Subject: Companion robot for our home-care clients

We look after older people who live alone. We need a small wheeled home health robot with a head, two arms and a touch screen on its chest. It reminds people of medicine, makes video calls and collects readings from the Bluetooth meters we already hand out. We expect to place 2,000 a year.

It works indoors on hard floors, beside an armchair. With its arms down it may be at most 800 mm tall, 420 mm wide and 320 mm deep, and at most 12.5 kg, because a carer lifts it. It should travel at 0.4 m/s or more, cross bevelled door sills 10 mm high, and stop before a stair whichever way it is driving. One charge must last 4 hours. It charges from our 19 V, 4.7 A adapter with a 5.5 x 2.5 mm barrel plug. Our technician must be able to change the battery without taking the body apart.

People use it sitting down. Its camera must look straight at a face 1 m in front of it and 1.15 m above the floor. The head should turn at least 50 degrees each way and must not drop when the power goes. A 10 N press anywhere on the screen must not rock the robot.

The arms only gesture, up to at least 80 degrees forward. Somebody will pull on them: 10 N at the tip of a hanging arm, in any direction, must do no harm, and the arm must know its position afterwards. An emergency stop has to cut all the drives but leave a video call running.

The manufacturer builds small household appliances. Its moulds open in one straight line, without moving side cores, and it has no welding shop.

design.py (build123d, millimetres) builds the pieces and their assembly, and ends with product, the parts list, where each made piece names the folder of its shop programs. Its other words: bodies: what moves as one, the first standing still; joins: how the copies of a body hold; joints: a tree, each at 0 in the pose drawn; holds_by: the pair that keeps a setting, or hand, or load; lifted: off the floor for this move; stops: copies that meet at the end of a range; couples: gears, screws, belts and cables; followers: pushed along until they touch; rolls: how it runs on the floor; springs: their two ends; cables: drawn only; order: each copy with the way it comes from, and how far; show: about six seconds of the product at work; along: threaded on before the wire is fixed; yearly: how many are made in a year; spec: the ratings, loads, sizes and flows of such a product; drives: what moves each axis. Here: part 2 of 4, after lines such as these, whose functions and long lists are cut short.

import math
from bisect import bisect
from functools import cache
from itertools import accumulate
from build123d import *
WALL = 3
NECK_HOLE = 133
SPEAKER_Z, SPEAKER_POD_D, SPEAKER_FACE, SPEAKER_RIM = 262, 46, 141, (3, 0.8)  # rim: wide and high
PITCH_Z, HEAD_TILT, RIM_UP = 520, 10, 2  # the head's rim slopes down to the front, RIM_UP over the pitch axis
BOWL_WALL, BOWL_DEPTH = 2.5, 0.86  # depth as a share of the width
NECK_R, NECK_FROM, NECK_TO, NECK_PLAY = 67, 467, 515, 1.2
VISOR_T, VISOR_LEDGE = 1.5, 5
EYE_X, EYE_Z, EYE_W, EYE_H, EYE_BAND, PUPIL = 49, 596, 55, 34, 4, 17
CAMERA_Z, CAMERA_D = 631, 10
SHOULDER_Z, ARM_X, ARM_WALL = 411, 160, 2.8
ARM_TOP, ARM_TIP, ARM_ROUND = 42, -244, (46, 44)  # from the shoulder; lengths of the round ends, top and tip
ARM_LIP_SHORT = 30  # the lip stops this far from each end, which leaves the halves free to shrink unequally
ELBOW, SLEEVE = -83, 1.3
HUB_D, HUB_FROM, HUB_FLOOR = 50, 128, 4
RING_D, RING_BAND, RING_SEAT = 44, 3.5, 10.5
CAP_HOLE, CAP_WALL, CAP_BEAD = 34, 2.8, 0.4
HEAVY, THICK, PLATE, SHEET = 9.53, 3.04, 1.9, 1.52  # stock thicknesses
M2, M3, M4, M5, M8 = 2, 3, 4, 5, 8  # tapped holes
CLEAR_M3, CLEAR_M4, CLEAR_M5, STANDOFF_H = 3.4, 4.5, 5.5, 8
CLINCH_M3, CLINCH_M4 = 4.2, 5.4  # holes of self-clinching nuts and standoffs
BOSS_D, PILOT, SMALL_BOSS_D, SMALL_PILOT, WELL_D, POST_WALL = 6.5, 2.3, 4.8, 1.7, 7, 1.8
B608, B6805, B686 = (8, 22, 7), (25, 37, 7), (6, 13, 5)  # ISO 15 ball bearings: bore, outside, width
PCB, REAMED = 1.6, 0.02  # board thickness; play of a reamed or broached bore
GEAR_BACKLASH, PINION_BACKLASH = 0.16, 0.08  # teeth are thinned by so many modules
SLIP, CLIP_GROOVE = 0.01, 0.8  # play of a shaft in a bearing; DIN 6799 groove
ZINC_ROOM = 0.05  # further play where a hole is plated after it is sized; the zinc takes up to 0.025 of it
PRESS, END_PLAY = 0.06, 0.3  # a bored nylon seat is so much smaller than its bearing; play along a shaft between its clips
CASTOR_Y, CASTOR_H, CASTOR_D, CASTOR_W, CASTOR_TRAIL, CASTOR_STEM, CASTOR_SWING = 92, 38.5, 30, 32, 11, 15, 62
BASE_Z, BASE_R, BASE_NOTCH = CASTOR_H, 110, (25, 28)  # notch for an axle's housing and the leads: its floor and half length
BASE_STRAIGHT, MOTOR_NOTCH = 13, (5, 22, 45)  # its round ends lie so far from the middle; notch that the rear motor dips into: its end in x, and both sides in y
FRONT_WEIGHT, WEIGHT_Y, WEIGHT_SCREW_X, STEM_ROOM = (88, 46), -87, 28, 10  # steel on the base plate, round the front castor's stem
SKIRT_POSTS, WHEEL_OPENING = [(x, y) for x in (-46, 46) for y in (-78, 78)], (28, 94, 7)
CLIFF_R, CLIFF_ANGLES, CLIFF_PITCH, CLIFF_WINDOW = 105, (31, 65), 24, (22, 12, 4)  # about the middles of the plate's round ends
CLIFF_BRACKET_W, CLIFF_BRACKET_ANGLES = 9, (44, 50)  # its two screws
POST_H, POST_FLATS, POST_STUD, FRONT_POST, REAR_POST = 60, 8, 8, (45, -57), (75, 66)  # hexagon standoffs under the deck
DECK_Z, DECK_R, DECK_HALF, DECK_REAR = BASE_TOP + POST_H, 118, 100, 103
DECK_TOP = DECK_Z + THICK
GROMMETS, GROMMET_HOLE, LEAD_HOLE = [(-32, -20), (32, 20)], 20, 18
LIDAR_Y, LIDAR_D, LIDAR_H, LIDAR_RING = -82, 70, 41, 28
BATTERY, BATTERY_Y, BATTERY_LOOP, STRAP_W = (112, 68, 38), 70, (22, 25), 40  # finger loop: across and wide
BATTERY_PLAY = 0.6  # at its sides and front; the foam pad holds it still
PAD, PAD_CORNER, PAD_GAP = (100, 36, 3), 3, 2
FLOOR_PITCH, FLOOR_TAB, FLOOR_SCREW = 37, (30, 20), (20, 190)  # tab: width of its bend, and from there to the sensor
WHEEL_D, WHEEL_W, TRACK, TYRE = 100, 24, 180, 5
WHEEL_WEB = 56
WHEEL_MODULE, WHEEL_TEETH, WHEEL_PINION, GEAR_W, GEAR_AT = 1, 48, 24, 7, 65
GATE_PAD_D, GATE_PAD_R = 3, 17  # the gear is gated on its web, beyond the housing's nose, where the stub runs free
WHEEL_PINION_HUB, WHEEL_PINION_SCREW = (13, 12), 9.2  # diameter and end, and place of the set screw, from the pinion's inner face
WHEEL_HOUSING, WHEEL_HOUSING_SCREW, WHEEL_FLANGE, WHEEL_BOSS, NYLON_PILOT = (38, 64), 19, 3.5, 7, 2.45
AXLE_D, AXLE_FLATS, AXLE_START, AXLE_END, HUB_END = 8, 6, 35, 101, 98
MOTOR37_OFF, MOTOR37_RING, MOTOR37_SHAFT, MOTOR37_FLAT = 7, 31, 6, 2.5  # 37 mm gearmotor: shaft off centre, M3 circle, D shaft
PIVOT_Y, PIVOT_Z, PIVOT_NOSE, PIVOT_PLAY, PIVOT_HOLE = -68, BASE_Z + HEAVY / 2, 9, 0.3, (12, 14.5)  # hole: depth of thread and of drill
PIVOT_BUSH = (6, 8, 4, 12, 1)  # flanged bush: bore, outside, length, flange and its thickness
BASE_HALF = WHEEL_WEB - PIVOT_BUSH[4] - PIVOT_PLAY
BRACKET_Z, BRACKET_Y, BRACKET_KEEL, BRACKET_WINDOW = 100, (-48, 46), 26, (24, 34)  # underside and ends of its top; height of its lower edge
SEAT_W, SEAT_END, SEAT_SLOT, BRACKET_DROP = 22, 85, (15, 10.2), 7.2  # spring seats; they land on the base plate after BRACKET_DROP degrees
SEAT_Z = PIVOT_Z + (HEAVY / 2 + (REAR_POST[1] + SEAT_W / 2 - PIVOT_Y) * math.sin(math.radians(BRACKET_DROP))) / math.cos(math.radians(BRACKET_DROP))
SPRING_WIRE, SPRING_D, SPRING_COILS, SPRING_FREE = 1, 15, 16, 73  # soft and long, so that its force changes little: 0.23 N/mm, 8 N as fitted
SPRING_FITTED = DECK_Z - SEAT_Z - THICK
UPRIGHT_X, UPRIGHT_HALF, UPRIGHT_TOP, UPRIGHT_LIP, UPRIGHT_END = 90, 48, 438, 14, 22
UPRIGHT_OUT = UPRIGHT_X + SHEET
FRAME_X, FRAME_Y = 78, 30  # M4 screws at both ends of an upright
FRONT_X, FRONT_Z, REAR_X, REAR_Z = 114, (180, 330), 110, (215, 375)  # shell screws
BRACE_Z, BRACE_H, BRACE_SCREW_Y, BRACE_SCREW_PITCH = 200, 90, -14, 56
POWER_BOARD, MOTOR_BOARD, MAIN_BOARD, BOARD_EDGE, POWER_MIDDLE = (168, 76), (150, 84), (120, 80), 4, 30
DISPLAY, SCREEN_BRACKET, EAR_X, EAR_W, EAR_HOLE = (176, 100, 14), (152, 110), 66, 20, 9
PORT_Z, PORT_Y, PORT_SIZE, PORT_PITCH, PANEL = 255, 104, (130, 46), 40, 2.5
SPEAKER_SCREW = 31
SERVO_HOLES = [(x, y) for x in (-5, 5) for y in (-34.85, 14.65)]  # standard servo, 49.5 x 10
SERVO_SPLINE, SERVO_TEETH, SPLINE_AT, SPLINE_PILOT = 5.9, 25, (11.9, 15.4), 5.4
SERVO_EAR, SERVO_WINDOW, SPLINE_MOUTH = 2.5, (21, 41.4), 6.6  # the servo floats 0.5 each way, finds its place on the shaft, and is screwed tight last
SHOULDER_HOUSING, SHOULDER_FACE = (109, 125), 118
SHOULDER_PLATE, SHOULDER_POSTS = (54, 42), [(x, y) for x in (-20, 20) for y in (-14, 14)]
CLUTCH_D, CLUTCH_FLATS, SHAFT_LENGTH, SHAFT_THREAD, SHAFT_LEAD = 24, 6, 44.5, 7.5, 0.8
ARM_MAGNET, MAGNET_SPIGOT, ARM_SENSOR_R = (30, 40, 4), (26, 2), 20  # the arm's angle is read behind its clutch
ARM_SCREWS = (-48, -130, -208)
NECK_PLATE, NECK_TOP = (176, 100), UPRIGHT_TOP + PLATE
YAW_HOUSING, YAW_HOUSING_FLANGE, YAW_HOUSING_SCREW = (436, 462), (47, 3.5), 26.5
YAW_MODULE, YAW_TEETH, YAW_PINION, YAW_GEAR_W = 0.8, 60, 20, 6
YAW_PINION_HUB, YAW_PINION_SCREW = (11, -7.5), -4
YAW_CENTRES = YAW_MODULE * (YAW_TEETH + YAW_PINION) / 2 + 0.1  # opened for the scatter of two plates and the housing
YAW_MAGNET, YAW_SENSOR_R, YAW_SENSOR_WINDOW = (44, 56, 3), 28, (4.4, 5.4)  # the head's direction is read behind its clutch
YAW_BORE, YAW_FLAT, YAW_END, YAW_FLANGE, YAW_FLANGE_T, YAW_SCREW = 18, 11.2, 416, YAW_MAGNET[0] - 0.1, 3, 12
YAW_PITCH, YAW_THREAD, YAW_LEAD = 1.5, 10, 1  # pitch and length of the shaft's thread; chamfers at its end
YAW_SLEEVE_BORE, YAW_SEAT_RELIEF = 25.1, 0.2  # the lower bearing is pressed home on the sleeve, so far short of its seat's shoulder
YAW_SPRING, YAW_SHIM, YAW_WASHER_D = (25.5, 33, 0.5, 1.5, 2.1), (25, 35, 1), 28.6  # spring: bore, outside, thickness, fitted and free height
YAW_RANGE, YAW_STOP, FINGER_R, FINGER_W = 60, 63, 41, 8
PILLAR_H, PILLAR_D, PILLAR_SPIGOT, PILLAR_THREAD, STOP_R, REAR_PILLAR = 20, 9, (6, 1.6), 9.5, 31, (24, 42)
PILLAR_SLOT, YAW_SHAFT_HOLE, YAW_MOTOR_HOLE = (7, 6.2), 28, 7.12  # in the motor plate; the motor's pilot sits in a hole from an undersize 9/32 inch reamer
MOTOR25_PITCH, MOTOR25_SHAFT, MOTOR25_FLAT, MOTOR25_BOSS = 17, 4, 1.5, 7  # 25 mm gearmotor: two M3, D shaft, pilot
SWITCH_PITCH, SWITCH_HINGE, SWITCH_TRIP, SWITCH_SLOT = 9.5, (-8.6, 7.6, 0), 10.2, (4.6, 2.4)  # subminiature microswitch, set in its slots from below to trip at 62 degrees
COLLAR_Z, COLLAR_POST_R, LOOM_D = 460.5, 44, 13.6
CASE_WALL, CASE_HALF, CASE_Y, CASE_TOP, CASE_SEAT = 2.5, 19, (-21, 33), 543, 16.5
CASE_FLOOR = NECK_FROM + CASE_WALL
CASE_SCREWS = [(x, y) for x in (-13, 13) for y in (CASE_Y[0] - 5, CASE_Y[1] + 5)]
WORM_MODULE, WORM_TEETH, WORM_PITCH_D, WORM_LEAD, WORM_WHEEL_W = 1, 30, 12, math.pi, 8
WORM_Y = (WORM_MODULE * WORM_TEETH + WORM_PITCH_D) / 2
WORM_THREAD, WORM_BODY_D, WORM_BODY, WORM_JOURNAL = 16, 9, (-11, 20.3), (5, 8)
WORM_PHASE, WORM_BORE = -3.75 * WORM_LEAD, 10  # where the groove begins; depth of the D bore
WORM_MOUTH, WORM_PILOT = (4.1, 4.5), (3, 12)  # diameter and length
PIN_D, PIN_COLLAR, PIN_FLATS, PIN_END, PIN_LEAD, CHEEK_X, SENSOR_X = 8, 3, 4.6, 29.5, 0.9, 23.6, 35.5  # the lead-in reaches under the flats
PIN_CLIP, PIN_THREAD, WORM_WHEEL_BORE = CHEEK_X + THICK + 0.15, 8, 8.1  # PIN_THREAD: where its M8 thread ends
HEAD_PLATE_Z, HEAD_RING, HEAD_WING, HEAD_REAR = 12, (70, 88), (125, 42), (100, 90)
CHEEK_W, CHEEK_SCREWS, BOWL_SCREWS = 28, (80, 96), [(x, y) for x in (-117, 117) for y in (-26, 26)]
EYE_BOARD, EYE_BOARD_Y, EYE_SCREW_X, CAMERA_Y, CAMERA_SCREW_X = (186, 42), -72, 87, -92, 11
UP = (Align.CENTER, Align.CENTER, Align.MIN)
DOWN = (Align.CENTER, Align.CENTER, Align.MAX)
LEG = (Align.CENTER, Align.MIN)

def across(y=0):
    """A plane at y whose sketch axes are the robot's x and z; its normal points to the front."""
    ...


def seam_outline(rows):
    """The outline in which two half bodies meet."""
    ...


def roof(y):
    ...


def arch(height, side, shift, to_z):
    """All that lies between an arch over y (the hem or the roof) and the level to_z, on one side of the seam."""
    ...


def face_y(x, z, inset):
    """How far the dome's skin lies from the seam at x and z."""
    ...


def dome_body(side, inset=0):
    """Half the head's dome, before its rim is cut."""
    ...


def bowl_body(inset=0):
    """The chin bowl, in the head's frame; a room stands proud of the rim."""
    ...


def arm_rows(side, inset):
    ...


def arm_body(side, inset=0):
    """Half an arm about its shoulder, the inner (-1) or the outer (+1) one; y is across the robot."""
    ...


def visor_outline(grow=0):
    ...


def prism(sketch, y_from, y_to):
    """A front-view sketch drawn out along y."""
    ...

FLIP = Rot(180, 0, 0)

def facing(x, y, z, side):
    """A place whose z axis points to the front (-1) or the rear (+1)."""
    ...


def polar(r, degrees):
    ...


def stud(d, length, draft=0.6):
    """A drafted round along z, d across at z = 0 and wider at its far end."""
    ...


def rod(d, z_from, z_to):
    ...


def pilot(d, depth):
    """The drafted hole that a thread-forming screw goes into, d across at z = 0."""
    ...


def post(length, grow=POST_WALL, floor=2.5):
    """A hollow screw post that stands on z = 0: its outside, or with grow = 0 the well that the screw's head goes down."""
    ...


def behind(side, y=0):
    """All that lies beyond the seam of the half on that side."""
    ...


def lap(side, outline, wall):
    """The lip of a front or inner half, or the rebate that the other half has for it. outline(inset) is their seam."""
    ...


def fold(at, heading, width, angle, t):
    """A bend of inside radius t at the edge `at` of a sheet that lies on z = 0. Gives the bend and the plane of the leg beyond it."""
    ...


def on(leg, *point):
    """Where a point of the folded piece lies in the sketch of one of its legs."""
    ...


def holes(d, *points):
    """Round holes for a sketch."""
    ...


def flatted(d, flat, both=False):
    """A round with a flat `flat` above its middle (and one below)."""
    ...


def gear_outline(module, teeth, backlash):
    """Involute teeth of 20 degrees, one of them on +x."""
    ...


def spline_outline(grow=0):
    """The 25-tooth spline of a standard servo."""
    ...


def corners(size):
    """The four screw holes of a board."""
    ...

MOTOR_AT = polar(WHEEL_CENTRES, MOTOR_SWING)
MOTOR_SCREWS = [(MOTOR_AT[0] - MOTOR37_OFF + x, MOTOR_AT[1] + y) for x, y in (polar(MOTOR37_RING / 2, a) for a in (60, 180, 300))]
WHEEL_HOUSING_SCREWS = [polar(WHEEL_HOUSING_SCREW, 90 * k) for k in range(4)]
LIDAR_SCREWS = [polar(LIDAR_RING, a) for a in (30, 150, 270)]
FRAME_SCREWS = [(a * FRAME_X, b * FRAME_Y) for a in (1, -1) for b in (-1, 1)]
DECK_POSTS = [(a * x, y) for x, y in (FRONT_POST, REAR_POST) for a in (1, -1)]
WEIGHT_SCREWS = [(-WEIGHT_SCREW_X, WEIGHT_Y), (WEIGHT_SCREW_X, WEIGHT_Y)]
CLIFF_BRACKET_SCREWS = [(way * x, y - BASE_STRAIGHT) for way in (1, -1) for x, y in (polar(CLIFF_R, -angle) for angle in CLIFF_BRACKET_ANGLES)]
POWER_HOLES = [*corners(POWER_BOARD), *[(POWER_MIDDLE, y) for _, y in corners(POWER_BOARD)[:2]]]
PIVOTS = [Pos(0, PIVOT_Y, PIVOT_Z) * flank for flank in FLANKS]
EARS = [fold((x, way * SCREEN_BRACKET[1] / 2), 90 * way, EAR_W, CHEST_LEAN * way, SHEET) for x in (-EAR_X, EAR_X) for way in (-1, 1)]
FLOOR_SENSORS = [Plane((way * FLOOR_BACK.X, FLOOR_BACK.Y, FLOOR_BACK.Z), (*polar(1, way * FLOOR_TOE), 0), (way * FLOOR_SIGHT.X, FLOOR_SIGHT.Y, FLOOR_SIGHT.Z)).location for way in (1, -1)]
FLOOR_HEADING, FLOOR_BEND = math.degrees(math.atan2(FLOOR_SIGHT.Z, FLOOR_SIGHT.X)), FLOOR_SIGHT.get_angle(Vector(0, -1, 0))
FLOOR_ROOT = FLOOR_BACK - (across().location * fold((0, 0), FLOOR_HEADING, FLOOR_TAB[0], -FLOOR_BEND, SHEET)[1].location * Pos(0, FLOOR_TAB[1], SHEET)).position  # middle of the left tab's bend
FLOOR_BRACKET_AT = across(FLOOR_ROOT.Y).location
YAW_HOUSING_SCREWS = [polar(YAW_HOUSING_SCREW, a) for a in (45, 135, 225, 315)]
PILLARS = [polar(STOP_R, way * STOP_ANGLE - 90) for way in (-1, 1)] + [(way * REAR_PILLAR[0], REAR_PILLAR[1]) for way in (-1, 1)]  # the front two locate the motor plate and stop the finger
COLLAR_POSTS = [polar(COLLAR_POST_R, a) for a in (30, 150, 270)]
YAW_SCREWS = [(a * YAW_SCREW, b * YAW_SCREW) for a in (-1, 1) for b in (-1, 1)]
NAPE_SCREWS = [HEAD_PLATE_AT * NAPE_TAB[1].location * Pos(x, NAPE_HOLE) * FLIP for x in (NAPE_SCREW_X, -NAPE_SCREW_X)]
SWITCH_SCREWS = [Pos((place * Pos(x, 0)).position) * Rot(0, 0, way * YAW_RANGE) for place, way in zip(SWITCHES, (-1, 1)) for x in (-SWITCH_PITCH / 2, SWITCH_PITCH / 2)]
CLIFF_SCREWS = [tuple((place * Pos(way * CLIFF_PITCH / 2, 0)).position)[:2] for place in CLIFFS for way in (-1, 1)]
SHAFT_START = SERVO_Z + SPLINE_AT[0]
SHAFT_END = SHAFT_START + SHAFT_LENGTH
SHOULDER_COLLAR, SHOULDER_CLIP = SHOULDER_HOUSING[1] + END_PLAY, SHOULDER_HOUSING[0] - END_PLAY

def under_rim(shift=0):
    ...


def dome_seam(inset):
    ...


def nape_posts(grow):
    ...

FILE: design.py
def make_nape_shell():
    """The back of the head"""
    with BuildPart() as shell:
        add(dome_body(1))
        add([dome_body(1, WALL) - nape_posts(POST_WALL), behind(1)], mode=Mode.SUBTRACT)
        add(lap(1, dome_seam, WALL), mode=Mode.SUBTRACT)
        add([under_rim(), *nape_posts(0)], mode=Mode.SUBTRACT)
        add([place * rod(CLEAR_M3, -1, 4) for place in NAPE_SCREWS], mode=Mode.SUBTRACT)
    return shell.part


def eye_lights(grow=0):
    """Ring and pupil of both eyes. Two thin webs in each ring hold the visor's island inside it."""
    with BuildSketch() as sketch:
        with Locations((-EYE_X, EYE_Z), (EYE_X, EYE_Z)):
            Ellipse(EYE_W / 2 + grow, EYE_H / 2 + grow)
            Ellipse(EYE_W / 2 - EYE_BAND - grow, EYE_H / 2 - EYE_BAND - grow, mode=Mode.SUBTRACT)
            Rectangle(EYE_W + 4, 1.6 - 2 * grow, mode=Mode.SUBTRACT)
            Circle(PUPIL / 2 + grow)
    return sketch.sketch


def make_visor():
    board = [facing(x, EYE_BOARD_Y, EYE_Z, -1) for x in (-EYE_SCREW_X, EYE_SCREW_X)]
    camera = [facing(x, CAMERA_Y, CAMERA_Z, -1) for x in (-CAMERA_SCREW_X, CAMERA_SCREW_X)]
    with BuildPart() as visor:
        add(prism(visor_outline(), -160, -20))
        add(dome_body(-1), mode=Mode.INTERSECT)
        add(dome_body(-1, VISOR_T) - [place * stud(SMALL_BOSS_D, 25) for place in board + camera], mode=Mode.SUBTRACT)  # bosses
        add([place * pilot(SMALL_PILOT, face_y(place.position.X, place.position.Z, VISOR_T) + place.position.Y - 0.8) for place in board + camera], mode=Mode.SUBTRACT)
        add(prism(eye_lights(0.15), -160, -20), mode=Mode.SUBTRACT)
        add(facing(0, CAMERA_Y, CAMERA_Z, -1) * rod(CAMERA_D + 0.4, 0, 30), mode=Mode.SUBTRACT)
    return visor.part


def eye_plate(grow=0):
    with BuildSketch() as sketch:
        with Locations((0, EYE_Z)):
            with GridLocations(2 * EYE_X, 0, 2, 1):
                Ellipse(EYE_W / 2 + 4 + grow, EYE_H / 2 + 4 + grow)
            Rectangle(2 * EYE_X, 12 + 2 * grow)
    return sketch.sketch


def make_eye_lens():
    """One amber light guide behind the visor; its rings and pupils come through flush."""
    with BuildPart() as lens:
        add(prism(eye_plate(), -160, -20))
        add(dome_body(-1, 0.1), mode=Mode.INTERSECT)
        add(prism(eye_plate(2) - eye_lights(), -150, -40) - dome_body(-1, VISOR_T + 0.1), mode=Mode.SUBTRACT)
        add(dome_body(-1, VISOR_T + 1.7), mode=Mode.SUBTRACT)
    return lens.part


def make_chin_bowl():
    bosses = [Pos(x, y, HEAD_PLATE_Z) * FLIP for x, y in BOWL_SCREWS]
    with BuildPart() as bowl:
        add(bowl_body())
        add(bowl_body(BOWL_WALL) - [place * stud(BOSS_D, 40) for place in bosses], mode=Mode.SUBTRACT)
        add([place * stud(BOSS_D, 12) for place in bosses])
        add([place * pilot(PILOT, 12) for place in bosses], mode=Mode.SUBTRACT)
        Sphere(NECK_R + NECK_PLAY, mode=Mode.SUBTRACT)
    return bowl.part


def make_neck_cover():
    """A ball about the pitch axis, on which the chin bowl rolls."""
    with BuildPart() as cover:
        for inset, mode in ((0, Mode.ADD), (CASE_WALL, Mode.SUBTRACT)):
            with BuildSketch(Plane.XZ):
                with Locations((0, PITCH_Z)):
                    Circle(NECK_R - inset)
                with Locations((0, NECK_FROM + inset)):
                    Rectangle(NECK_R, NECK_TO - NECK_FROM, align=Align.MIN, mode=Mode.INTERSECT)
            revolve(axis=Axis.Z, mode=mode)
        with BuildSketch(Plane.XY.offset(PITCH_Z + 5)):  # mast of the angle sensor
            with Locations((SENSOR_X + 1, 0)):
                Rectangle(2, 14)
        extrude(amount=NECK_FROM + 1 - PITCH_Z - 5, taper=-0.6)
        with Locations((0, 0, NECK_FROM)):
            Cylinder(YAW_BORE / 2, 8, mode=Mode.SUBTRACT)
            with Locations(*YAW_SCREWS):
                Cylinder(CLEAR_M3 / 2, 8, mode=Mode.SUBTRACT)
    return cover.part


def collar_posts(grow):
    return [Pos(x, y, NECK_TOP) * post(COLLAR_Z - NECK_TOP + PANEL + 1 - 2 * grow / POST_WALL, grow) for x, y in COLLAR_POSTS]


def make_collar():
    """The black dish in the torso's roof"""
    with BuildPart() as collar:
        with Locations((0, 0, COLLAR_Z)):
            Cone(NECK_HOLE / 2 - 0.7, NECK_HOLE / 2 - 0.4, 15, align=UP)
        with Locations((0, 0, COLLAR_Z + PANEL)):
            Cone(NECK_HOLE / 2 - 3.2, NECK_HOLE / 2 - 2.9, 15, align=UP, mode=Mode.SUBTRACT)
        for side in (-1, 1):
            add(arch(roof, side, 0, 600), mode=Mode.SUBTRACT)
        add(collar_posts(POST_WALL))
        add([*collar_posts(0), rod(B6805[1] + 9, NECK_TOP, 480)], mode=Mode.SUBTRACT)
        with Locations(*[(x, y, NECK_TOP) for x, y in COLLAR_POSTS]):
            Cylinder(CLEAR_M3 / 2, 8, mode=Mode.SUBTRACT)
        with Locations((0, YAW_SENSOR_R, COLLAR_Z)):  # locates the chip of the yaw sensor
            Box(*YAW_SENSOR_WINDOW, PANEL, align=UP, mode=Mode.SUBTRACT)
    return collar.part


# ---- Arms: the left and the right arm are the same pieces ----
INWARD, OUTWARD = facing(0, 0, 0, -1), facing(0, 0, 0, 1)


def arm_seam(inset):
    return seam_outline(arm_rows(1, inset))


def sleeved(side):
    """Half an arm, with the upper arm standing proud of the forearm."""
    with BuildPart() as arm:
        add(arm_body(side, -SLEEVE))
        with Locations((0, 0, ELBOW)):
            Box(200, 200, 300, align=DOWN, mode=Mode.SUBTRACT)
        add(arm_body(side))
    return arm.part


def arm_hub(inset):
    """The drum that reaches into the torso."""
    return facing(0, HUB_FROM - ARM_X + HUB_FLOOR * inset / ARM_WALL, 0, 1) * stud(HUB_D - 2 * inset, ARM_X - HUB_FROM - 4 - inset / 2)


def arm_posts(grow):
    return [facing(0, -0.1, z, -1) * post(30, grow) for z in ARM_SCREWS]


def make_inner_arm_shell():
    with BuildPart() as shell:
        add([sleeved(-1), arm_hub(0)])
        add(facing(0, HUB_FROM - ARM_X, 0, -1) * tube(MAGNET_SPIGOT[0], ARM_MAGNET[0] - 0.2, MAGNET_SPIGOT[1]))  # centres the ring magnet
        add([arm_body(-1, ARM_WALL) - arm_posts(POST_WALL), behind(-1)], mode=Mode.SUBTRACT)
        add(arm_hub(ARM_WALL), mode=Mode.SUBTRACT)
        add(lap(-1, arm_seam, ARM_WALL) & rod(100, ARM_TIP + ARM_LIP_SHORT, ARM_TOP - ARM_LIP_SHORT))
        add(arm_posts(0), mode=Mode.SUBTRACT)
        add([INWARD * rod(AXLE_D + 0.2, 0, 50), *[facing(0, 0, z, -1) * rod(CLEAR_M3, -1, 4) for z in ARM_SCREWS]], mode=Mode.SUBTRACT)
    return shell.part


def ring_seat(grow):
    return facing(0, RING_SEAT - grow, 0, 1) * stud(RING_D + 0.3 + 2 * grow, 20)


def make_outer_arm_shell():
    bosses = [facing(0, -0.1, z, 1) for z in ARM_SCREWS]
    with BuildPart() as shell:
        add(sleeved(1))
        add([arm_body(1, ARM_WALL) - [ring_seat(ARM_WALL), *[place * stud(BOSS_D, 30) for place in bosses]], behind(1)], mode=Mode.SUBTRACT)
        add(lap(1, arm_seam, ARM_WALL), mode=Mode.SUBTRACT)
        add([place * stud(BOSS_D - 1, 4) for place in bosses])
        add([ring_seat(0), OUTWARD * rod(CAP_HOLE, 0, 30), *[place * pilot(PILOT, 16) for place in bosses]], mode=Mode.SUBTRACT)
    return shell.part


def ring_bore():
    return facing(0, RING_SEAT + 15, 0, -1) * stud(RING_D - 2 * RING_BAND - 0.1, 16)


def make_shoulder_ring():
    with BuildPart() as ring:
        add(facing(0, RING_SEAT + 15, 0, -1) * stud(RING_D - 0.3, 15))
        add(ring_bore(), mode=Mode.SUBTRACT)
        add(arm_body(1, -SLEEVE - 0.3), mode=Mode.INTERSECT)
    return ring.part


def cap_room(inset):
    return facing(0, RING_SEAT + 15, 0, -1) * stud(RING_D - 2 * RING_BAND - 0.3 - 2 * inset, 15 + 2 * inset) & arm_body(1, inset - SLEEVE)


def make_shoulder_cap():
    """A soft plug over the clutch screw; its bead snaps behind the ring's seat, and a pick lifts it out."""
    r, back = CAP_HOLE / 2 - 0.05, RING_SEAT - ARM_WALL - 0.2
    with BuildPart() as cap:
        add(cap_room(0))
        with BuildSketch():
            Polygon((0, back - 2), (r - 0.3, back - 2), (r + CAP_BEAD, back - 0.5), (r + CAP_BEAD, back - 0.2), (r, back), (r, RING_SEAT), (0, RING_SEAT), align=None)
        revolve(axis=Axis.Y)
        add(cap_room(CAP_WALL), mode=Mode.SUBTRACT)
    return cap.part


# ---- Base and frame ----
def make_base_plate():
    nose, (end, near, far) = PIVOT_Y - PIVOT_NOSE - 3.5, MOTOR_NOTCH
    with BuildPart() as plate:
        with BuildSketch() as outline:
            SlotCenterToCenter(2 * BASE_STRAIGHT, 2 * BASE_R, rotation=90)
            with Locations(*[(way * (BASE_HALF + 30), nose) for way in (-1, 1)]):  # room for the wheel bracket and a wheel
                Rectangle(60, WHEEL_D / 2 + 3 - nose, align=LEG, mode=Mode.SUBTRACT)
            with PolarLocations(BASE_NOTCH[0], 2):
                Rectangle(60, 2 * BASE_NOTCH[1], align=(Align.MIN, Align.CENTER), mode=Mode.SUBTRACT)
            with Locations((end, near)):
                Rectangle(BASE_R, far - near, align=(Align.MAX, Align.MIN), mode=Mode.SUBTRACT)
            fillet(outline.vertices().filter_by(lambda corner: abs(corner.X) > 1), 3)
            add(holes(M8, (0, -CASTOR_Y), (0, CASTOR_Y)) + holes(M5, *DECK_POSTS, *WEIGHT_SCREWS) + holes(M3, *SKIRT_POSTS, *CLIFF_SCREWS[4:], *CLIFF_BRACKET_SCREWS), mode=Mode.SUBTRACT)
        extrude(amount=HEAVY)
        add(pivot_holes(), mode=Mode.SUBTRACT)
    return plate.part


def pivot_holes():
    """Tapped M5 into both edges of the base plate."""
    thread, drill = (BASE_HALF - depth for depth in PIVOT_HOLE)
    return [Pos(0, 0, -BASE_Z) * pivot * turned((0, drill), (2.1, drill + 1.26), (2.1, thread), (M5 / 2, thread), (M5 / 2, BASE_HALF), (0, BASE_HALF)) for pivot in PIVOTS]


def make_front_weight():
    """Helps to hold the front castor down when somebody presses the screen."""
    with BuildPart() as weight:
        with BuildSketch():
            RectangleRounded(*FRONT_WEIGHT, 3)
            add(holes(STEM_ROOM, (0, -CASTOR_Y - WEIGHT_Y)) + holes(CLEAR_M5, (-WEIGHT_SCREW_X, 0), (WEIGHT_SCREW_X, 0)), mode=Mode.SUBTRACT)
        extrude(amount=HEAVY)
    return weight.part


def make_cliff_bracket():
    """Holds a cliff sensor ahead of the left tyre or, turned over, of the right one. It comes off to free the way to the pivot screw."""
    start, end = CLIFF_ANGLES[0] - math.degrees(math.atan(CLIFF_PITCH / 2 / CLIFF_R)), CLIFF_BRACKET_ANGLES[1]
    with BuildPart() as bracket:
        with BuildSketch():
            with BuildLine(mode=Mode.PRIVATE) as middle:
                CenterArc((0, -BASE_STRAIGHT), CLIFF_R, -end, end - start)
            SlotArc(middle.edge(), CLIFF_BRACKET_W)
            add(holes(M3, *CLIFF_SCREWS[:2]) + holes(CLEAR_M3, *CLIFF_BRACKET_SCREWS[:2]), mode=Mode.SUBTRACT)
        extrude(amount=PLATE)
    return bracket.part


def make_wheel_bracket():
    """A hat section. Its two walls carry the axles and motors, its brims are the spring seats; z = 0 is the underside of its top."""
    (front, rear), half = BRACKET_Y, WHEEL_WEB - THICK
    top, brim, seat = BRACKET_Z - THICK, SEAT_Z + 2 * THICK, (REAR_POST[1] - SEAT_W / 2, REAR_POST[1] + SEAT_W / 2)
    nose, keel = PIVOT_Y - PIVOT_NOSE, BRACKET_KEEL
    outline = [(front, top), (front, top - 3), (front - 8, top - 12), (nose, PIVOT_Z + 5), (nose, PIVOT_Z - 5), (nose + 5, PIVOT_Z - PIVOT_NOSE), (-8, keel), (8, keel), (seat[0] - 4, SEAT_Z - 4),
               (seat[0] - 4, brim + 2), (seat[0], brim + 2), (seat[0], brim), (seat[1], brim), (seat[1], brim + 12), (rear, top - 3), (rear, top)]
    with BuildPart() as bracket:
        with BuildSketch():
            with Locations((0, front)):
                Rectangle(2 * half, rear - front, align=LEG)
            with Locations(*GROMMETS):
                RectangleRounded(*BRACKET_WINDOW, 8, mode=Mode.SUBTRACT)
        extrude(amount=THICK)
        for way in (1, -1):
            bend, wall = fold((way * half, (front + rear) / 2), 90 - 90 * way, rear - front, -90, THICK)
            add(bend)
            side = lambda y, z: on(wall, 0, y, z - BRACKET_Z)
            module = lambda *points: [side(way * x, y + WHEEL_D / 2) for x, y in points]
            with BuildSketch(wall):
                Polygon(*[side(*corner) for corner in outline[::-way]], align=None)
                add(holes(B608[1] + 5.6, *module((0, 0))) + holes(12.3, *module(MOTOR_AT)) + holes(PIVOT_BUSH[1], side(PIVOT_Y, PIVOT_Z)), mode=Mode.SUBTRACT)
                add(holes(CLEAR_M3, *module(*MOTOR_SCREWS, *WHEEL_HOUSING_SCREWS)), mode=Mode.SUBTRACT)
            extrude(amount=THICK, dir=wall.z_dir)
            bend, foot = fold(side(REAR_POST[1], brim), 90, SEAT_W, 90, THICK)
            add(wall * bend)
            foot = Plane(wall.location * foot.location)
            with BuildSketch(foot):
                Rectangle(SEAT_W, SEAT_END - WHEEL_WEB - 2 * THICK, align=LEG)
                with Locations(on(foot, way * REAR_POST[0], REAR_POST[1], 0)):
                    SlotOverall(*SEAT_SLOT, mode=Mode.SUBTRACT)
            extrude(amount=THICK)
    return bracket.part


def make_wheel_spring():
    return tube(SPRING_D - 2 * SPRING_WIRE, SPRING_D, SPRING_FITTED)


def make_floor_bracket():
    """Hangs in the front shell; each tab is bent about a slanted line, which aims its sensor down and out. x and y are the robot's x and z."""
    ends = [Vector(FLOOR_ROOT.X, FLOOR_ROOT.Z) + Vector(*polar(FLOOR_TAB[0] / 2, FLOOR_HEADING + turn)) for turn in (-90, 90)]
    left = [(end.X, end.Y) for end in ends] + [(FLOOR_SCREW[0] + 12, FLOOR_SCREW[1] + 8)]
    with BuildPart() as bracket:
        with BuildSketch():
            Polygon(*left, *[(-x, y) for x, y in left[::-1]], align=None)
            add(holes(CLEAR_M3, *[(way * FLOOR_SCREW[0], FLOOR_SCREW[1]) for way in (-1, 1)]), mode=Mode.SUBTRACT)
        extrude(amount=SHEET)
        for way, sensor in zip((1, -1), FLOOR_SENSORS):
            bend, tab = fold((way * FLOOR_ROOT.X, FLOOR_ROOT.Z), -90 + way * (90 + FLOOR_HEADING), FLOOR_TAB[0], -FLOOR_BEND, SHEET)
            add(bend)
            under = lambda x, y: on(tab, *(FLOOR_BRACKET_AT.inverse() * sensor * Pos(x, y)).position)
            reach = FLOOR_PITCH / 2 + 5
            with BuildSketch(tab):
                Polygon((-FLOOR_TAB[0] / 2, 0), (FLOOR_TAB[0] / 2, 0), *[under(a * reach, b * 5) for a, b in ((-1, 1), (-1, -1), (1, -1), (1, 1))], align=None)
                add(holes(M3, *[under(k * FLOOR_PITCH / 2, 0) for k in (-1, 1)]), mode=Mode.SUBTRACT)
            extrude(amount=SHEET)
    return bracket.part


def bearing_tube(bearing, start, end, parting, waist, relief=0):
    """A tube with a bearing seat at each end and a shoulder between them, drafted both ways from its parting outside and its waist inside. The first seat is deeper by `relief`."""
    seat, width, slope = (bearing[1] - PRESS) / 2, bearing[2], math.tan(math.radians(0.6))
    with BuildPart() as tube:
        with BuildSketch(Plane.XZ):
            Polygon((seat + 0.4, start), (seat + 2.7 - slope * (parting - start), start), (seat + 2.7, parting), (seat + 2.7 - slope * (end - parting), end), (seat + 0.4, end),
                    (seat, end - 0.4), (seat, end - width), (seat - 1.2, end - width), (seat - 1.35, waist), (seat - 1.2, start + width + relief), (seat, start + width + relief), (seat, start + 0.4), align=None)
        revolve(axis=Axis.Z)
    return tube.part


def make_wheel_housing():
    """Four screws round the axle take the moment of the overhung wheel."""
    with BuildPart() as housing:
        with BuildSketch(Plane.XY.offset(WHEEL_WEB)):
            RectangleRounded(side := WHEEL_HOUSING_SCREW * math.sqrt(2) + 10, side, 5, rotation=45)
            Circle(B608[1] / 2 + 1, mode=Mode.SUBTRACT)
        extrude(amount=-WHEEL_FLANGE, taper=1)
        add(bearing_tube(B608, *WHEEL_HOUSING, WHEEL_WEB, WHEEL_WEB))
        add([Pos(x, y, WHEEL_WEB - WHEEL_BOSS) * stud(BOSS_D, WHEEL_BOSS - 1) for x, y in WHEEL_HOUSING_SCREWS])
        add([Pos(x, y) * rod(NYLON_PILOT, WHEEL_WEB - WHEEL_BOSS, WHEEL_WEB) for x, y in WHEEL_HOUSING_SCREWS], mode=Mode.SUBTRACT)
    return housing.part


def make_axle():
    with BuildPart() as axle:
        add(rod(AXLE_D - SLIP, AXLE_START, AXLE_END))
        chamfer(axle.edges().filter_by(GeomType.CIRCLE), 0.5)
        for z in (WHEEL_HOUSING[0] - CLIP_GROOVE, HUB_END):
            add(rod(AXLE_D + 1, z, z + CLIP_GROOVE) - rod(6, z, z + CLIP_GROOVE), mode=Mode.SUBTRACT)
        add(two_flats(AXLE_FLATS, WHEEL_HOUSING[1], AXLE_END), mode=Mode.SUBTRACT)  # gear and hub bear on both, with 23 MPa at the peak torque
    return axle.part


def axle_bore():
    """A push fit on the axle's two flats, over the whole length of a hub."""
    return flatted(AXLE_D + 0.04, AXLE_FLATS / 2, both=True)


def spur_gear(module, teeth, width, hub, pocket, bore):
    """A moulded gear from z = 0 up. hub: diameter and ends; pocket: inner and outer diameter and depth, from above; bore: its section."""
    with BuildPart() as gear:
        extrude(gear_outline(module, teeth, GEAR_BACKLASH * module), width, (0, 0, 1))
        add(Pos(0, 0, width + 1) * FLIP * (Solid.make_cone(pocket[1] / 2, pocket[1] / 2 - 0.08, pocket[2] + 1) - stud(pocket[0], pocket[2] + 1)), mode=Mode.SUBTRACT)
        for z, way, d, length in ((0, FLIP, hub[0], -hub[1]), (width, Pos(), pocket[0], hub[2] - width)):
            if length > 0:
                add(Pos(0, 0, z) * way * Solid.make_cone(d / 2, d / 2 - 0.011 * length, length))
        extrude(bore, 20, both=True, mode=Mode.SUBTRACT)
    return gear.part


def pinion(module, teeth, width, hub, screw, shaft):
    """A hobbed pinion from z = 0 up. hub: diameter and far end; at the height `screw`, an M3 set screw bears on the motor shaft's flat."""
    with BuildPart() as gear:
        extrude(gear_outline(module, teeth, PINION_BACKLASH * module), width, (0, 0, 1))
        add(rod(hub[0], *sorted((width / 2, hub[1]))))
        add([rod(shaft + REAMED, -20, 20), facing(0, 0, screw, 1) * rod(M3, 0, hub[0] / 2 + 1)], mode=Mode.SUBTRACT)
    return gear.part


def make_wheel_gear():
    hub = (12, WHEEL_HOUSING[1] - GEAR_AT, TRACK / 2 - WHEEL_W / 2 - GEAR_AT)
    with BuildPart() as gear:
        add(spur_gear(WHEEL_MODULE, WHEEL_TEETH, GEAR_W, hub, (13, 39, 4.5), axle_bore()))
        add(Pos(0, GATE_PAD_R, hub[1]) * stud(GATE_PAD_D, -hub[1]))
    return gear.part


def make_wheel_pinion():
    return pinion(WHEEL_MODULE, WHEEL_PINION, GEAR_W, WHEEL_PINION_HUB, WHEEL_PINION_SCREW, MOTOR37_SHAFT)


def make_wheel_hub():
    rim, half, boss = WHEEL_D / 2 - TYRE, WHEEL_W / 2, HUB_END - END_PLAY - TRACK / 2
    with BuildPart() as hub:
        with BuildSketch(Plane.XZ):
            Polygon((0, -half), (6.5, -half), (6.7, -1.5), (rim - 2.8, -1.5), (rim - 2.6, -half), (rim - 0.15, -half), (rim, 0), (rim - 0.15, half), (rim - 2.6, half), (rim - 2.8, 1.5), (6.7, 1.5), (6.55, boss), (0, boss), align=None)
        revolve(axis=Axis.Z)
        with PolarLocations(26, 5):
            Cylinder(9, 6, mode=Mode.SUBTRACT)
        extrude(axle_bore(), WHEEL_W, both=True, mode=Mode.SUBTRACT)
    return hub.part


def make_tyre():
    rim, half = WHEEL_D / 2 - TYRE + 0.03, WHEEL_W / 2
    with BuildPart() as tyre:
        with BuildSketch(Plane.XZ) as section:
            Polygon((rim - 0.15, -half), (WHEEL_D / 2, -half), (WHEEL_D / 2, half), (rim - 0.15, half), (rim, 0), align=None)
            fillet(section.vertices().group_by(Axis.X)[-1], 3.5)
        revolve(axis=Axis.Z)
    return tyre.part


def make_deck():
    with BuildPart() as deck:
        with BuildSketch() as outline:
            Circle(DECK_R)
            with Locations((0, DECK_REAR)):
                Rectangle(2 * DECK_HALF, 300, align=(Align.CENTER, Align.MAX), mode=Mode.INTERSECT)
            fillet(outline.vertices(), 5)
            add(holes(M4, *FRAME_SCREWS) + holes(CLEAR_M3, *[(x, y + LIDAR_Y) for x, y in LIDAR_SCREWS]), mode=Mode.SUBTRACT)
            add(holes(GROMMET_HOLE, *GROMMETS) + holes(CLEAR_M5, *DECK_POSTS), mode=Mode.SUBTRACT)
        extrude(amount=THICK)
    return deck.part


def make_battery_strap():
    half, reach, drop = BATTERY[0] / 2 + BATTERY_PLAY - SHEET, BATTERY[1] / 2 + BATTERY_PLAY - SHEET, BATTERY[2] + PAD_GAP - 3 * SHEET
    with BuildPart() as strap:
        Box(2 * half, STRAP_W, SHEET, align=UP)
        Box(STRAP_W, reach, SHEET, align=(Align.CENTER, Align.MAX, Align.MIN))
        bend, stop = fold((0, -reach), -90, STRAP_W, -90, SHEET)  # the battery's front stop
        add(bend)
        with BuildSketch(stop):
            Rectangle(STRAP_W, 14, align=LEG)
        extrude(amount=SHEET)
        for way in (-1, 1):
            bend, side = fold((way * half, 0), 90 - 90 * way, STRAP_W, -90, SHEET)
            add(bend)
            with BuildSketch(side):
                Rectangle(STRAP_W, drop, align=LEG)
            extrude(amount=SHEET)
            bend, foot = fold((0, drop), 90, STRAP_W, 90, SHEET)
            add(side * bend)
            foot = Plane(side.location * foot.location)
            with BuildSketch(foot):
                Rectangle(STRAP_W, 24, align=LEG)
                add(holes(CLEAR_M5, on(foot, way * REAR_POST[0], REAR_POST[1] - BATTERY_Y, 0)), mode=Mode.SUBTRACT)
            extrude(amount=SHEET)
    return strap.part


def make_foam_pad():
    with BuildPart() as pad:
        with BuildSketch():
            RectangleRounded(*PAD[:2], PAD_CORNER)
        extrude(amount=PAD[2])
    return pad.part

def upright(hand):
    """A channel with a flange at each end. x runs to the rear on the left (+1) and to the front on the right (-1), y is the height."""
    half, low, high = UPRIGHT_HALF - 2 * SHEET, DECK_TOP + 2 * SHEET, UPRIGHT_TOP - 2 * SHEET
    with BuildPart() as part:
        with BuildSketch():
            with Locations((0, low)):
                Rectangle(2 * half, high - low, align=LEG)
            with Locations((0, SHOULDER_Z - 10.1)):  # standard servo window
                RectangleRounded(*SERVO_WINDOW, 0.8, mode=Mode.SUBTRACT)
            with Locations((0, 325)):
                RectangleRounded(44, 60, 10, mode=Mode.SUBTRACT)
            add(holes(CLINCH_M3, *[(x, y + SHOULDER_Z) for x, y in SERVO_HOLES + SHOULDER_POSTS]), mode=Mode.SUBTRACT)
            add(holes(CLINCH_M3, (-SPEAKER_SCREW, SPEAKER_Z), (SPEAKER_SCREW, SPEAKER_Z)) + holes(LEAD_HOLE, (0, SPEAKER_Z)), mode=Mode.SUBTRACT)
            add(holes(CLEAR_M3, *[(hand * BRACE_SCREW_Y, BRACE_Z + way * BRACE_SCREW_PITCH / 2) for way in (-1, 1)]), mode=Mode.SUBTRACT)
        extrude(amount=SHEET)
        for side, x, heights, d in ((-1, FRONT_X, FRONT_Z, CLEAR_M3), (1, REAR_X, REAR_Z, CLINCH_M3)):
            length = high - low - 2 * UPRIGHT_END
            bend, lip = fold((side * hand * half, (low + high) / 2), 90 - 90 * side * hand, length, 90, SHEET)
            add(bend)
            spots = [on(lip, 0, z, x - UPRIGHT_X) for z in heights]
            with BuildSketch(lip):
                Rectangle(length, UPRIGHT_LIP - 2 * SHEET, align=LEG)
                for u, v in spots:
                    with Locations((u, 1)):
                        RectangleRounded(18, v + 5, 4, align=LEG)
                add(holes(d, *spots), mode=Mode.SUBTRACT)
            extrude(amount=SHEET)
        for y, heading, d in ((low, -90, CLEAR_M4), (high, 90, CLINCH_M4)):
            bend, flange = fold((0, y), heading, 2 * half, -90, SHEET)
            add(bend)
            with BuildSketch(flange):
                Rectangle(2 * half, UPRIGHT_END - 2 * SHEET, align=LEG)
                add(holes(d, *[on(flange, x, 0, FRAME_X - UPRIGHT_X) for x in (-FRAME_Y, FRAME_Y)]), mode=Mode.SUBTRACT)
            extrude(amount=SHEET)
    return part.part


def make_left_upright():
    return upright(1)


def make_right_upright():
    return upright(-1)


def make_cross_brace():
    """Ties the uprights together; carries the motor board in front and the power board behind."""
    half = UPRIGHT_X - 2 * SHEET
    with BuildPart() as brace:
        with BuildSketch():
            Rectangle(2 * half, BRACE_H)
            add(holes(CLINCH_M3, *[(x, -y) for x, y in POWER_HOLES], *corners(MOTOR_BOARD)), mode=Mode.SUBTRACT)
        extrude(amount=SHEET)
        for way in (-1, 1):
            bend, flange = fold((way * half, 0), 90 - 90 * way, BRACE_H, 90, SHEET)
            add(bend)
            with BuildSketch(flange):
                Rectangle(BRACE_H, 18, align=LEG)
                add(holes(CLINCH_M3, *[on(flange, 0, k * BRACE_SCREW_PITCH / 2, -BRACE_SCREW_Y) for k in (-1, 1)]), mode=Mode.SUBTRACT)
            extrude(amount=SHEET)
    return brace.part


def make_screen_bracket():
    with BuildPart() as bracket:
        with BuildSketch():
            Rectangle(*SCREEN_BRACKET)
            with Locations((0, -32)):  # for the display's flat cable
                SlotOverall(44, 8, mode=Mode.SUBTRACT)
            add(holes(CLINCH_M3, *corners(MAIN_BOARD)), mode=Mode.SUBTRACT)
        extrude(amount=SHEET)
        for bend, ear in EARS:
            add(bend)
            with BuildSketch(ear):
                Rectangle(EAR_W, EAR_HOLE + 6, align=LEG)
                add(holes(CLEAR_M3, (0, EAR_HOLE)), mode=Mode.SUBTRACT)
            extrude(amount=SHEET)
    return bracket.part


def bare_board(size, screws):
    with BuildPart() as board:
        with BuildSketch():
            RectangleRounded(*size, 3)
            add(holes(3.2, *screws), mode=Mode.SUBTRACT)
        extrude(amount=PCB)
    return board.part


def make_power_board():
    return bare_board(POWER_BOARD, POWER_HOLES)


def make_motor_board():
    return bare_board(MOTOR_BOARD, corners(MOTOR_BOARD))


def make_eye_board():
    with BuildPart() as board:
        with BuildSketch():
            SlotOverall(*EYE_BOARD)
            add(holes(2.4, (-EYE_SCREW_X, 0), (EYE_SCREW_X, 0)), mode=Mode.SUBTRACT)
        extrude(amount=PCB)
    return board.part


# ---- Shoulder ----
def shoulder_posts(grow):
    return [Pos(x, y, UPRIGHT_OUT) * post(SHOULDER_FACE - UPRIGHT_OUT + 1 - 2 * grow / POST_WALL, grow) for x, y in SHOULDER_POSTS]


def make_shoulder_housing():
    """Two bearings carry the arm, so that the servo only turns it."""
    with BuildPart() as housing:
        with BuildSketch(Plane.XY.offset(SHOULDER_FACE)):
            RectangleRounded(*SHOULDER_PLATE, 7)
            Circle(B608[1] / 2 + 1, mode=Mode.SUBTRACT)
        extrude(amount=-PANEL)
        add([bearing_tube(B608, *SHOULDER_HOUSING, SHOULDER_FACE, sum(SHOULDER_HOUSING) / 2), *shoulder_posts(POST_WALL)])
        add(shoulder_posts(0), mode=Mode.SUBTRACT)
        with Locations(*[(x, y, UPRIGHT_OUT) for x, y in SHOULDER_POSTS]):
            Cylinder(CLEAR_M3 / 2, 8, mode=Mode.SUBTRACT)
    return housing.part


def two_flats(across_flats, z_from, z_to):
    """What the mill takes off a shaft to leave two flats."""
    return [Pos(0, way * (across_flats / 2 + 2), z_from) * Solid.make_box(10, 4, z_to - z_from, Plane((-5, -2, 0))) for way in (-1, 1)]


def make_shoulder_shaft():
    """Sits on the servo's 25-tooth spline. Its collar is one face of the arm's slip clutch; its long M8 end pilots disc, springs and washer until the nut is on."""
    start, shoulder, r = SHAFT_START, SHOULDER_COLLAR, (AXLE_D - SLIP) / 2
    with BuildPart() as shaft:
        with BuildSketch(Plane.XZ):
            Polygon((1.7, start + SPLINE_MOUTH / 2 - 1.7), (SPLINE_MOUTH / 2, start), (r - 0.3, start), (r, start + 0.3), (r, shoulder), (6, shoulder), (6, shoulder + 0.7), (CLUTCH_D / 2, shoulder + 0.7), (CLUTCH_D / 2, HUB_FROM),
                    (r, HUB_FROM), (r, SHAFT_END - SHAFT_LEAD), (r - SHAFT_LEAD, SHAFT_END), (1.7, SHAFT_END), align=None)
            with Locations((3, SHOULDER_CLIP)):
                Rectangle(2, CLIP_GROOVE, align=(Align.MIN, Align.MAX), mode=Mode.SUBTRACT)
        revolve(axis=Axis.Z)
        with BuildSketch(Plane.XY.offset(start)):
            Polygon(*spline_outline(0.02), align=None)
        extrude(amount=SPLINE_AT[1] - SPLINE_AT[0], mode=Mode.SUBTRACT)
        add(two_flats(CLUTCH_FLATS, HUB_FROM + HUB_FLOOR - 0.5, SHAFT_END), mode=Mode.SUBTRACT)
    return shaft.part


def make_clutch_disc():
    """The keyed face of a slip clutch, in both shoulders and on the pitch pin."""
    with BuildPart() as disc:
        with BuildSketch():
            Circle(CLUTCH_D / 2)
            add(flatted(AXLE_D + 0.2, CLUTCH_FLATS / 2 + 0.1, both=True), mode=Mode.SUBTRACT)
        extrude(amount=THICK)
    return disc.part


# ---- Neck ----
def flat_of(place):
    return place.position.X, place.position.Y


def pillar_holes(reamed):
    """Reamed for so many of the two front pillars, loose for the rear ones."""
    return holes(PILLAR_SPIGOT[0] + REAMED, *PILLARS[:reamed]) + holes(PILLAR_SPIGOT[0] + 0.4, *PILLARS[2:])


def pillar_profile():
    """Radius and height of the upper half, from its end."""
    r, end = (PILLAR_SPIGOT[0] - ZINC_ROOM) / 2, PILLAR_H / 2 + PILLAR_SPIGOT[1]
    return [(r - 0.3, end), (r, end - 0.3), (r, PILLAR_H / 2), (PILLAR_D / 2, PILLAR_H / 2)]


def make_pillar():
    """Round, so that it stops the finger at the same angle however it is turned; a spigot and an M4 thread at each end."""
    end = pillar_profile()[0][1]
    upper = [(1.65, end - PILLAR_THREAD), (M4 / 2, end - PILLAR_THREAD), (M4 / 2, end), *pillar_profile()]
    return turned(*upper, *[(r, -z) for r, z in upper[::-1]])


def make_neck_plate():
    with BuildPart() as plate:
        with BuildSketch():
            RectangleRounded(*NECK_PLATE, 8)
            add(holes(B6805[1] + 5.5, (0, 0)) + holes(CLEAR_M4, *FRAME_SCREWS), mode=Mode.SUBTRACT)
            add(holes(CLINCH_M3, *YAW_HOUSING_SCREWS, *COLLAR_POSTS) + pillar_holes(2), mode=Mode.SUBTRACT)
        extrude(amount=PLATE)
    return plate.part


def make_yaw_housing():
    side, thickness = YAW_HOUSING_FLANGE
    with BuildPart() as housing:
        with BuildSketch(Plane.XY.offset(NECK_TOP)):
            RectangleRounded(side, side, 4)
            add(holes(B6805[1] + 2, (0, 0)) + holes(CLEAR_M3, *YAW_HOUSING_SCREWS), mode=Mode.SUBTRACT)
        extrude(amount=thickness, taper=1)
        add(bearing_tube(B6805, *YAW_HOUSING, NECK_TOP, NECK_TOP + thickness, YAW_SEAT_RELIEF))
    return housing.part


def yaw_shaft_profile():
    """Radius and height, from the foot up. Both bearings slide on; the head's weight rests on the upper one."""
    seat, under = (B6805[0] - SLIP) / 2, NECK_FROM - YAW_FLANGE_T
    return [(seat - YAW_LEAD, YAW_END), (seat, YAW_END + YAW_LEAD), (seat, YAW_HOUSING[1]), (seat + 1.5, YAW_HOUSING[1]), (seat + 1.5, under), (YAW_FLANGE / 2, under), (YAW_FLANGE / 2, NECK_FROM)]


def make_yaw_shaft():
    with BuildPart() as shaft:
        with BuildSketch(Plane.XZ):
            Polygon((YAW_BORE / 2, YAW_END + YAW_LEAD), (YAW_BORE / 2 + YAW_LEAD, YAW_END), *yaw_shaft_profile(), (YAW_BORE / 2, NECK_FROM), align=None)
        revolve(axis=Axis.Z)
        with Locations((0, YAW_FLAT, YAW_HOUSING[0])):
            Box(30, 5, YAW_HOUSING[0] - YAW_END, align=(Align.CENTER, Align.MIN, Align.MAX), mode=Mode.SUBTRACT)
        with Locations(*[(x, y, NECK_FROM) for x, y in YAW_SCREWS]):
            Hole(M3 / 2, YAW_FLANGE_T)
    return shaft.part


def make_yaw_sleeve():
    """Between the inner rings of the two yaw bearings."""
    with BuildPart() as sleeve:
        with BuildSketch():
            Circle(YAW_WASHER_D / 2)
            Circle(YAW_SLEEVE_BORE / 2, mode=Mode.SUBTRACT)
        extrude(amount=YAW_HOUSING[1] - YAW_HOUSING[0] - 2 * B6805[2])
    return sleeve.part


def make_yaw_gear():
    """Turns freely on the shaft; only its two faces drive."""
    return spur_gear(YAW_MODULE, YAW_TEETH, YAW_GEAR_W, (30, 0, YAW_GEAR_W), (30, 41, 3.5), holes(B6805[0] + 0.1, (0, 0))[0])


def make_yaw_washer():
    """The upper keyed face of the yaw clutch; it bears on the lower bearing's inner ring."""
    with BuildPart() as washer:
        with BuildSketch():
            Circle(YAW_WASHER_D / 2)
            add(flatted(B6805[0] + 0.2, YAW_FLAT + 0.1), mode=Mode.SUBTRACT)
        extrude(amount=SHEET)
    return washer.part


def make_yaw_pinion():
    return pinion(YAW_MODULE, YAW_PINION, YAW_GEAR_W, YAW_PINION_HUB, YAW_PINION_SCREW, MOTOR25_SHAFT)


def make_limit_finger():
    """The lower keyed face of the yaw clutch; its tab trips a switch at each end of the range, and just beyond that its arm meets a pillar."""
    reach = FINGER_R - 2 * PLATE
    with BuildPart() as finger:
        with BuildSketch():
            Circle(17)
            Rectangle(FINGER_W, reach, align=(Align.CENTER, Align.MAX))
            add(flatted(B6805[0] + 0.2, YAW_FLAT + 0.1), mode=Mode.SUBTRACT)
        extrude(amount=PLATE)
        bend, tab = fold((0, -reach), -90, FINGER_W, -90, PLATE)
        add(bend)
        with BuildSketch(tab):
            Rectangle(FINGER_W, 5.5, align=LEG)
        extrude(amount=PLATE)
    return finger.part


def make_yaw_motor_plate():
    with BuildPart() as plate:
        with BuildSketch():
            with Locations((0, 11)):
                RectangleRounded(116, 78, 10)
            add(holes(YAW_SHAFT_HOLE, (0, 0)) + holes(YAW_MOTOR_HOLE, (0, YAW_CENTRES)) + pillar_holes(1), mode=Mode.SUBTRACT)
            with Locations(PILLARS[1]):  # points at the reamed hole, so that the two plates' pitches needn't agree
                SlotOverall(*PILLAR_SLOT, mode=Mode.SUBTRACT)
            with Locations(*[Pos(*flat_of(screw)) * Rot(0, 0, screw.orientation.Z) for screw in SWITCH_SCREWS]):
                SlotOverall(*SWITCH_SLOT, mode=Mode.SUBTRACT)
            add(holes(CLEAR_M3, (-MOTOR25_PITCH / 2, YAW_CENTRES), (MOTOR25_PITCH / 2, YAW_CENTRES)), mode=Mode.SUBTRACT)
        extrude(amount=PLATE)
    return plate.part


def make_switch_nut():
    """Takes both screws of a limit switch, so that they are worked from below without a spanner."""
    with BuildPart() as nut:
        with BuildSketch():
            SlotOverall(SWITCH_PITCH + 5.6, 5.6)
            add(holes(M2, (-SWITCH_PITCH / 2, 0), (SWITCH_PITCH / 2, 0)), mode=Mode.SUBTRACT)
        extrude(amount=PLATE)
    return nut.part


def case_tub(height, inset):
    """Half the pitch gear case, from the pitch axis up or down to `height`."""
    with BuildPart() as tub:
        with BuildSketch():
            with Locations((0, sum(CASE_Y) / 2)):
                RectangleRounded(2 * (CASE_HALF - inset), CASE_Y[1] - CASE_Y[0] - 2 * inset, 4.5 - inset)
        extrude(amount=height - math.copysign(inset, height), taper=0.6)
    return tub.part


def case_bores(grow=0):
    """The seats of the two 686 bearings, with a lip outside each."""
    seat, lip = CASE_SEAT + B686[2] + END_PLAY / 2, CASE_SEAT + B686[2] + 1.5
    return [Plane.YZ * rod(B686[1] + 2 * grow, -seat - grow, seat + grow), Plane.YZ * rod(B686[1] - 2.5 + 2 * grow, -lip - 30, lip + 30)]


def case_half(height):
    lip = CASE_SEAT + B686[2] + 1.5
    with BuildPart() as case:
        add(case_tub(height, 0))
        add(Plane.YZ * rod(B686[1] + 5, -lip, lip))
        split(bisect_by=Plane.XY, keep=Keep.TOP if height > 0 else Keep.BOTTOM)
        with BuildSketch():
            with GridLocations(26, 0, 2, 1):
                with Locations((0, sum(CASE_Y) / 2)):
                    SlotCenterToCenter(CASE_Y[1] - CASE_Y[0] + 10, 8, rotation=90)
        extrude(amount=math.copysign(3, height), taper=1)
        if height < 0:
            add([Pos(x, y, -10) * stud(BOSS_D, 8) for x, y in CASE_SCREWS])
        add([case_tub(height, CASE_WALL), *case_bores()], mode=Mode.SUBTRACT)
        hole = FLIP * pilot(PILOT, 12) if height < 0 else rod(3.2, 0, 4)
        add([Pos(x, y) * hole for x, y in CASE_SCREWS], mode=Mode.SUBTRACT)
    return case.part


def loom_notch(grow=0):
    with BuildPart() as notch:
        with BuildSketch(across(CASE_Y[0] + 5)):
            with Locations((0, -17)):
                Trapezoid(16 + 2 * grow, 38 + 2 * grow, 88.5, rotation=180)
        extrude(amount=40)
    return notch.part


def worm_bush_relief(grow=0):
    return Pos(0, WORM_Y, WORM_BODY[0] - 0.1 - WORM_JOURNAL[1]) * FLIP * stud(WORM_JOURNAL[0] + 0.6 + 2 * grow, 40)


def make_lower_gear_case():
    floor, bush = CASE_FLOOR - PITCH_Z, WORM_BODY[0] - 0.1
    with BuildPart() as case:
        add(case_half(floor))
        add(Pos(0, WORM_Y, bush) * FLIP * stud(9.4, bush - floor - 1))  # the worm's foot runs in this bush
        add([Pos(0, WORM_Y) * rod(WORM_JOURNAL[0] + 0.2, floor, 0), worm_bush_relief(), loom_notch()], mode=Mode.SUBTRACT)
        with Locations((0, 0, floor)):
            Cylinder(YAW_BORE / 2, 8, mode=Mode.SUBTRACT)
            with Locations(*YAW_SCREWS):
                Cylinder(CLEAR_M3 / 2, 8, mode=Mode.SUBTRACT)
    return case.part


def make_upper_gear_case():
    with BuildPart() as case:
        add(case_half(CASE_TOP - PITCH_Z))
        with Locations((0, WORM_Y, CASE_TOP - PITCH_Z)):  # face of the 25 mm gearmotor
            Cylinder(3.6, 8, mode=Mode.SUBTRACT)
            with GridLocations(MOTOR25_PITCH, 0, 2, 1):
                Cylinder(CLEAR_M3 / 2, 8, mode=Mode.SUBTRACT)
    return case.part


def worm_groove():
    """Root radius, and the groove's width at the root and at the tip."""
    pitch, slope = WORM_PITCH_D / 2, 2 * math.tan(math.radians(20))
    at_pitch = WORM_LEAD / 2 + 0.1
    return pitch - 1.25 * WORM_MODULE, at_pitch - 1.25 * WORM_MODULE * slope, at_pitch + WORM_MODULE * slope


def worm_bore():
    return flatted(MOTOR25_SHAFT + 0.04, MOTOR25_FLAT + 0.03)


def make_worm():
    """Single start, right-handed; its lead angle of 4.8 degrees holds the head without power."""
    root, narrow, wide = worm_groove()
    tip = WORM_PITCH_D / 2 + WORM_MODULE
    section = Plane.XZ * Face(Wire.make_polygon([(root, -narrow / 2), (tip + 0.2, -wide / 2 - 0.073), (tip + 0.2, wide / 2 + 0.073), (root, narrow / 2)]))
    turn = Solid.sweep(section, Edge.make_helix(WORM_LEAD, WORM_LEAD, WORM_PITCH_D / 2), is_frenet=True)
    with BuildPart() as worm:
        Cylinder(tip, WORM_THREAD, rotation=(0, 0, 40))
        for k in range(7):
            add(Pos(0, 0, WORM_PHASE + k * WORM_LEAD) * turn, mode=Mode.SUBTRACT)
        add([rod(WORM_BODY_D, *WORM_BODY), rod(WORM_JOURNAL[0], WORM_BODY[0] - WORM_JOURNAL[1], 0)])
        chamfer(worm.edges().group_by(Axis.Z)[0], 0.4)
        with BuildSketch(Plane.XY.offset(WORM_BODY[1])):
            add(worm_bore())
        extrude(amount=-WORM_BORE, mode=Mode.SUBTRACT)
        add([rod(d, WORM_BODY[1] - depth, WORM_BODY[1]) for d, depth in (WORM_MOUTH, WORM_PILOT)], mode=Mode.SUBTRACT)
    return worm.part


WORM_HELIX = math.degrees(math.atan(WORM_LEAD / math.pi / WORM_PITCH_D))


def make_worm_wheel():
    """Turns on the pitch pin, squeezed between its collar and the clutch disc: it slips before a hand can strip its teeth."""
    twist = math.degrees(WORM_WHEEL_W / 2 * math.tan(math.radians(WORM_HELIX)) / (WORM_MODULE * WORM_TEETH / 2))
    teeth = gear_outline(WORM_MODULE, WORM_TEETH, 0.1).outer_wire()
    with BuildPart() as wheel:
        add(Solid.make_loft([Pos(0, 0, way * WORM_WHEEL_W / 2) * Rot(0, 0, way * twist) * teeth for way in (-1, 1)], ruled=True))
        Cylinder(WORM_WHEEL_BORE / 2, 2 * WORM_WHEEL_W, mode=Mode.SUBTRACT)
    return wheel.part


def make_pitch_pin():
    face = WORM_WHEEL_W / 2
    with BuildPart() as pin:
        Cylinder((B686[0] - SLIP) / 2, 2 * PIN_END)
        chamfer(pin.edges().filter_by(GeomType.CIRCLE), PIN_LEAD)
        add([rod(PIN_D, -CASE_SEAT, CASE_SEAT), rod(CLUTCH_D, -face - PIN_COLLAR, -face)])
        add(two_flats(CLUTCH_FLATS, face - 0.5, CASE_SEAT), mode=Mode.SUBTRACT)
        groove = rod(PIN_D, PIN_CLIP, PIN_CLIP + CLIP_GROOVE) - rod(4, PIN_CLIP, PIN_CLIP + CLIP_GROOVE)
        add([end * cut for end in (Pos(), FLIP) for cut in (groove, *two_flats(PIN_FLATS, CHEEK_X, PIN_END))], mode=Mode.SUBTRACT)
    return pin.part


# ---- Head frame ----
def cheek_bore():
    return flatted(B686[0] + ZINC_ROOM, (PIN_FLATS + SLIP + ZINC_ROOM) / 2, both=True)


def make_head_cheek():
    top = HEAD_PLATE_Z - 2 * THICK
    with BuildPart() as cheek:
        with BuildSketch() as outline:
            with Locations((0, top)):
                Rectangle(CHEEK_W, top + 11, align=(Align.CENTER, Align.MAX))
            fillet(outline.vertices().group_by(Axis.Y)[0], 6)
            add(cheek_bore(), mode=Mode.SUBTRACT)
        extrude(amount=THICK)
        bend, arm = fold((0, top), 90, CHEEK_W, 90, THICK)
        add(bend)
        with BuildSketch(arm):
            Rectangle(CHEEK_W, CHEEK_SCREWS[1] - CHEEK_X, align=LEG)
            add(holes(M3, *[on(arm, 0, 0, x - CHEEK_X) for x in CHEEK_SCREWS]), mode=Mode.SUBTRACT)
        extrude(amount=THICK)
    return cheek.part
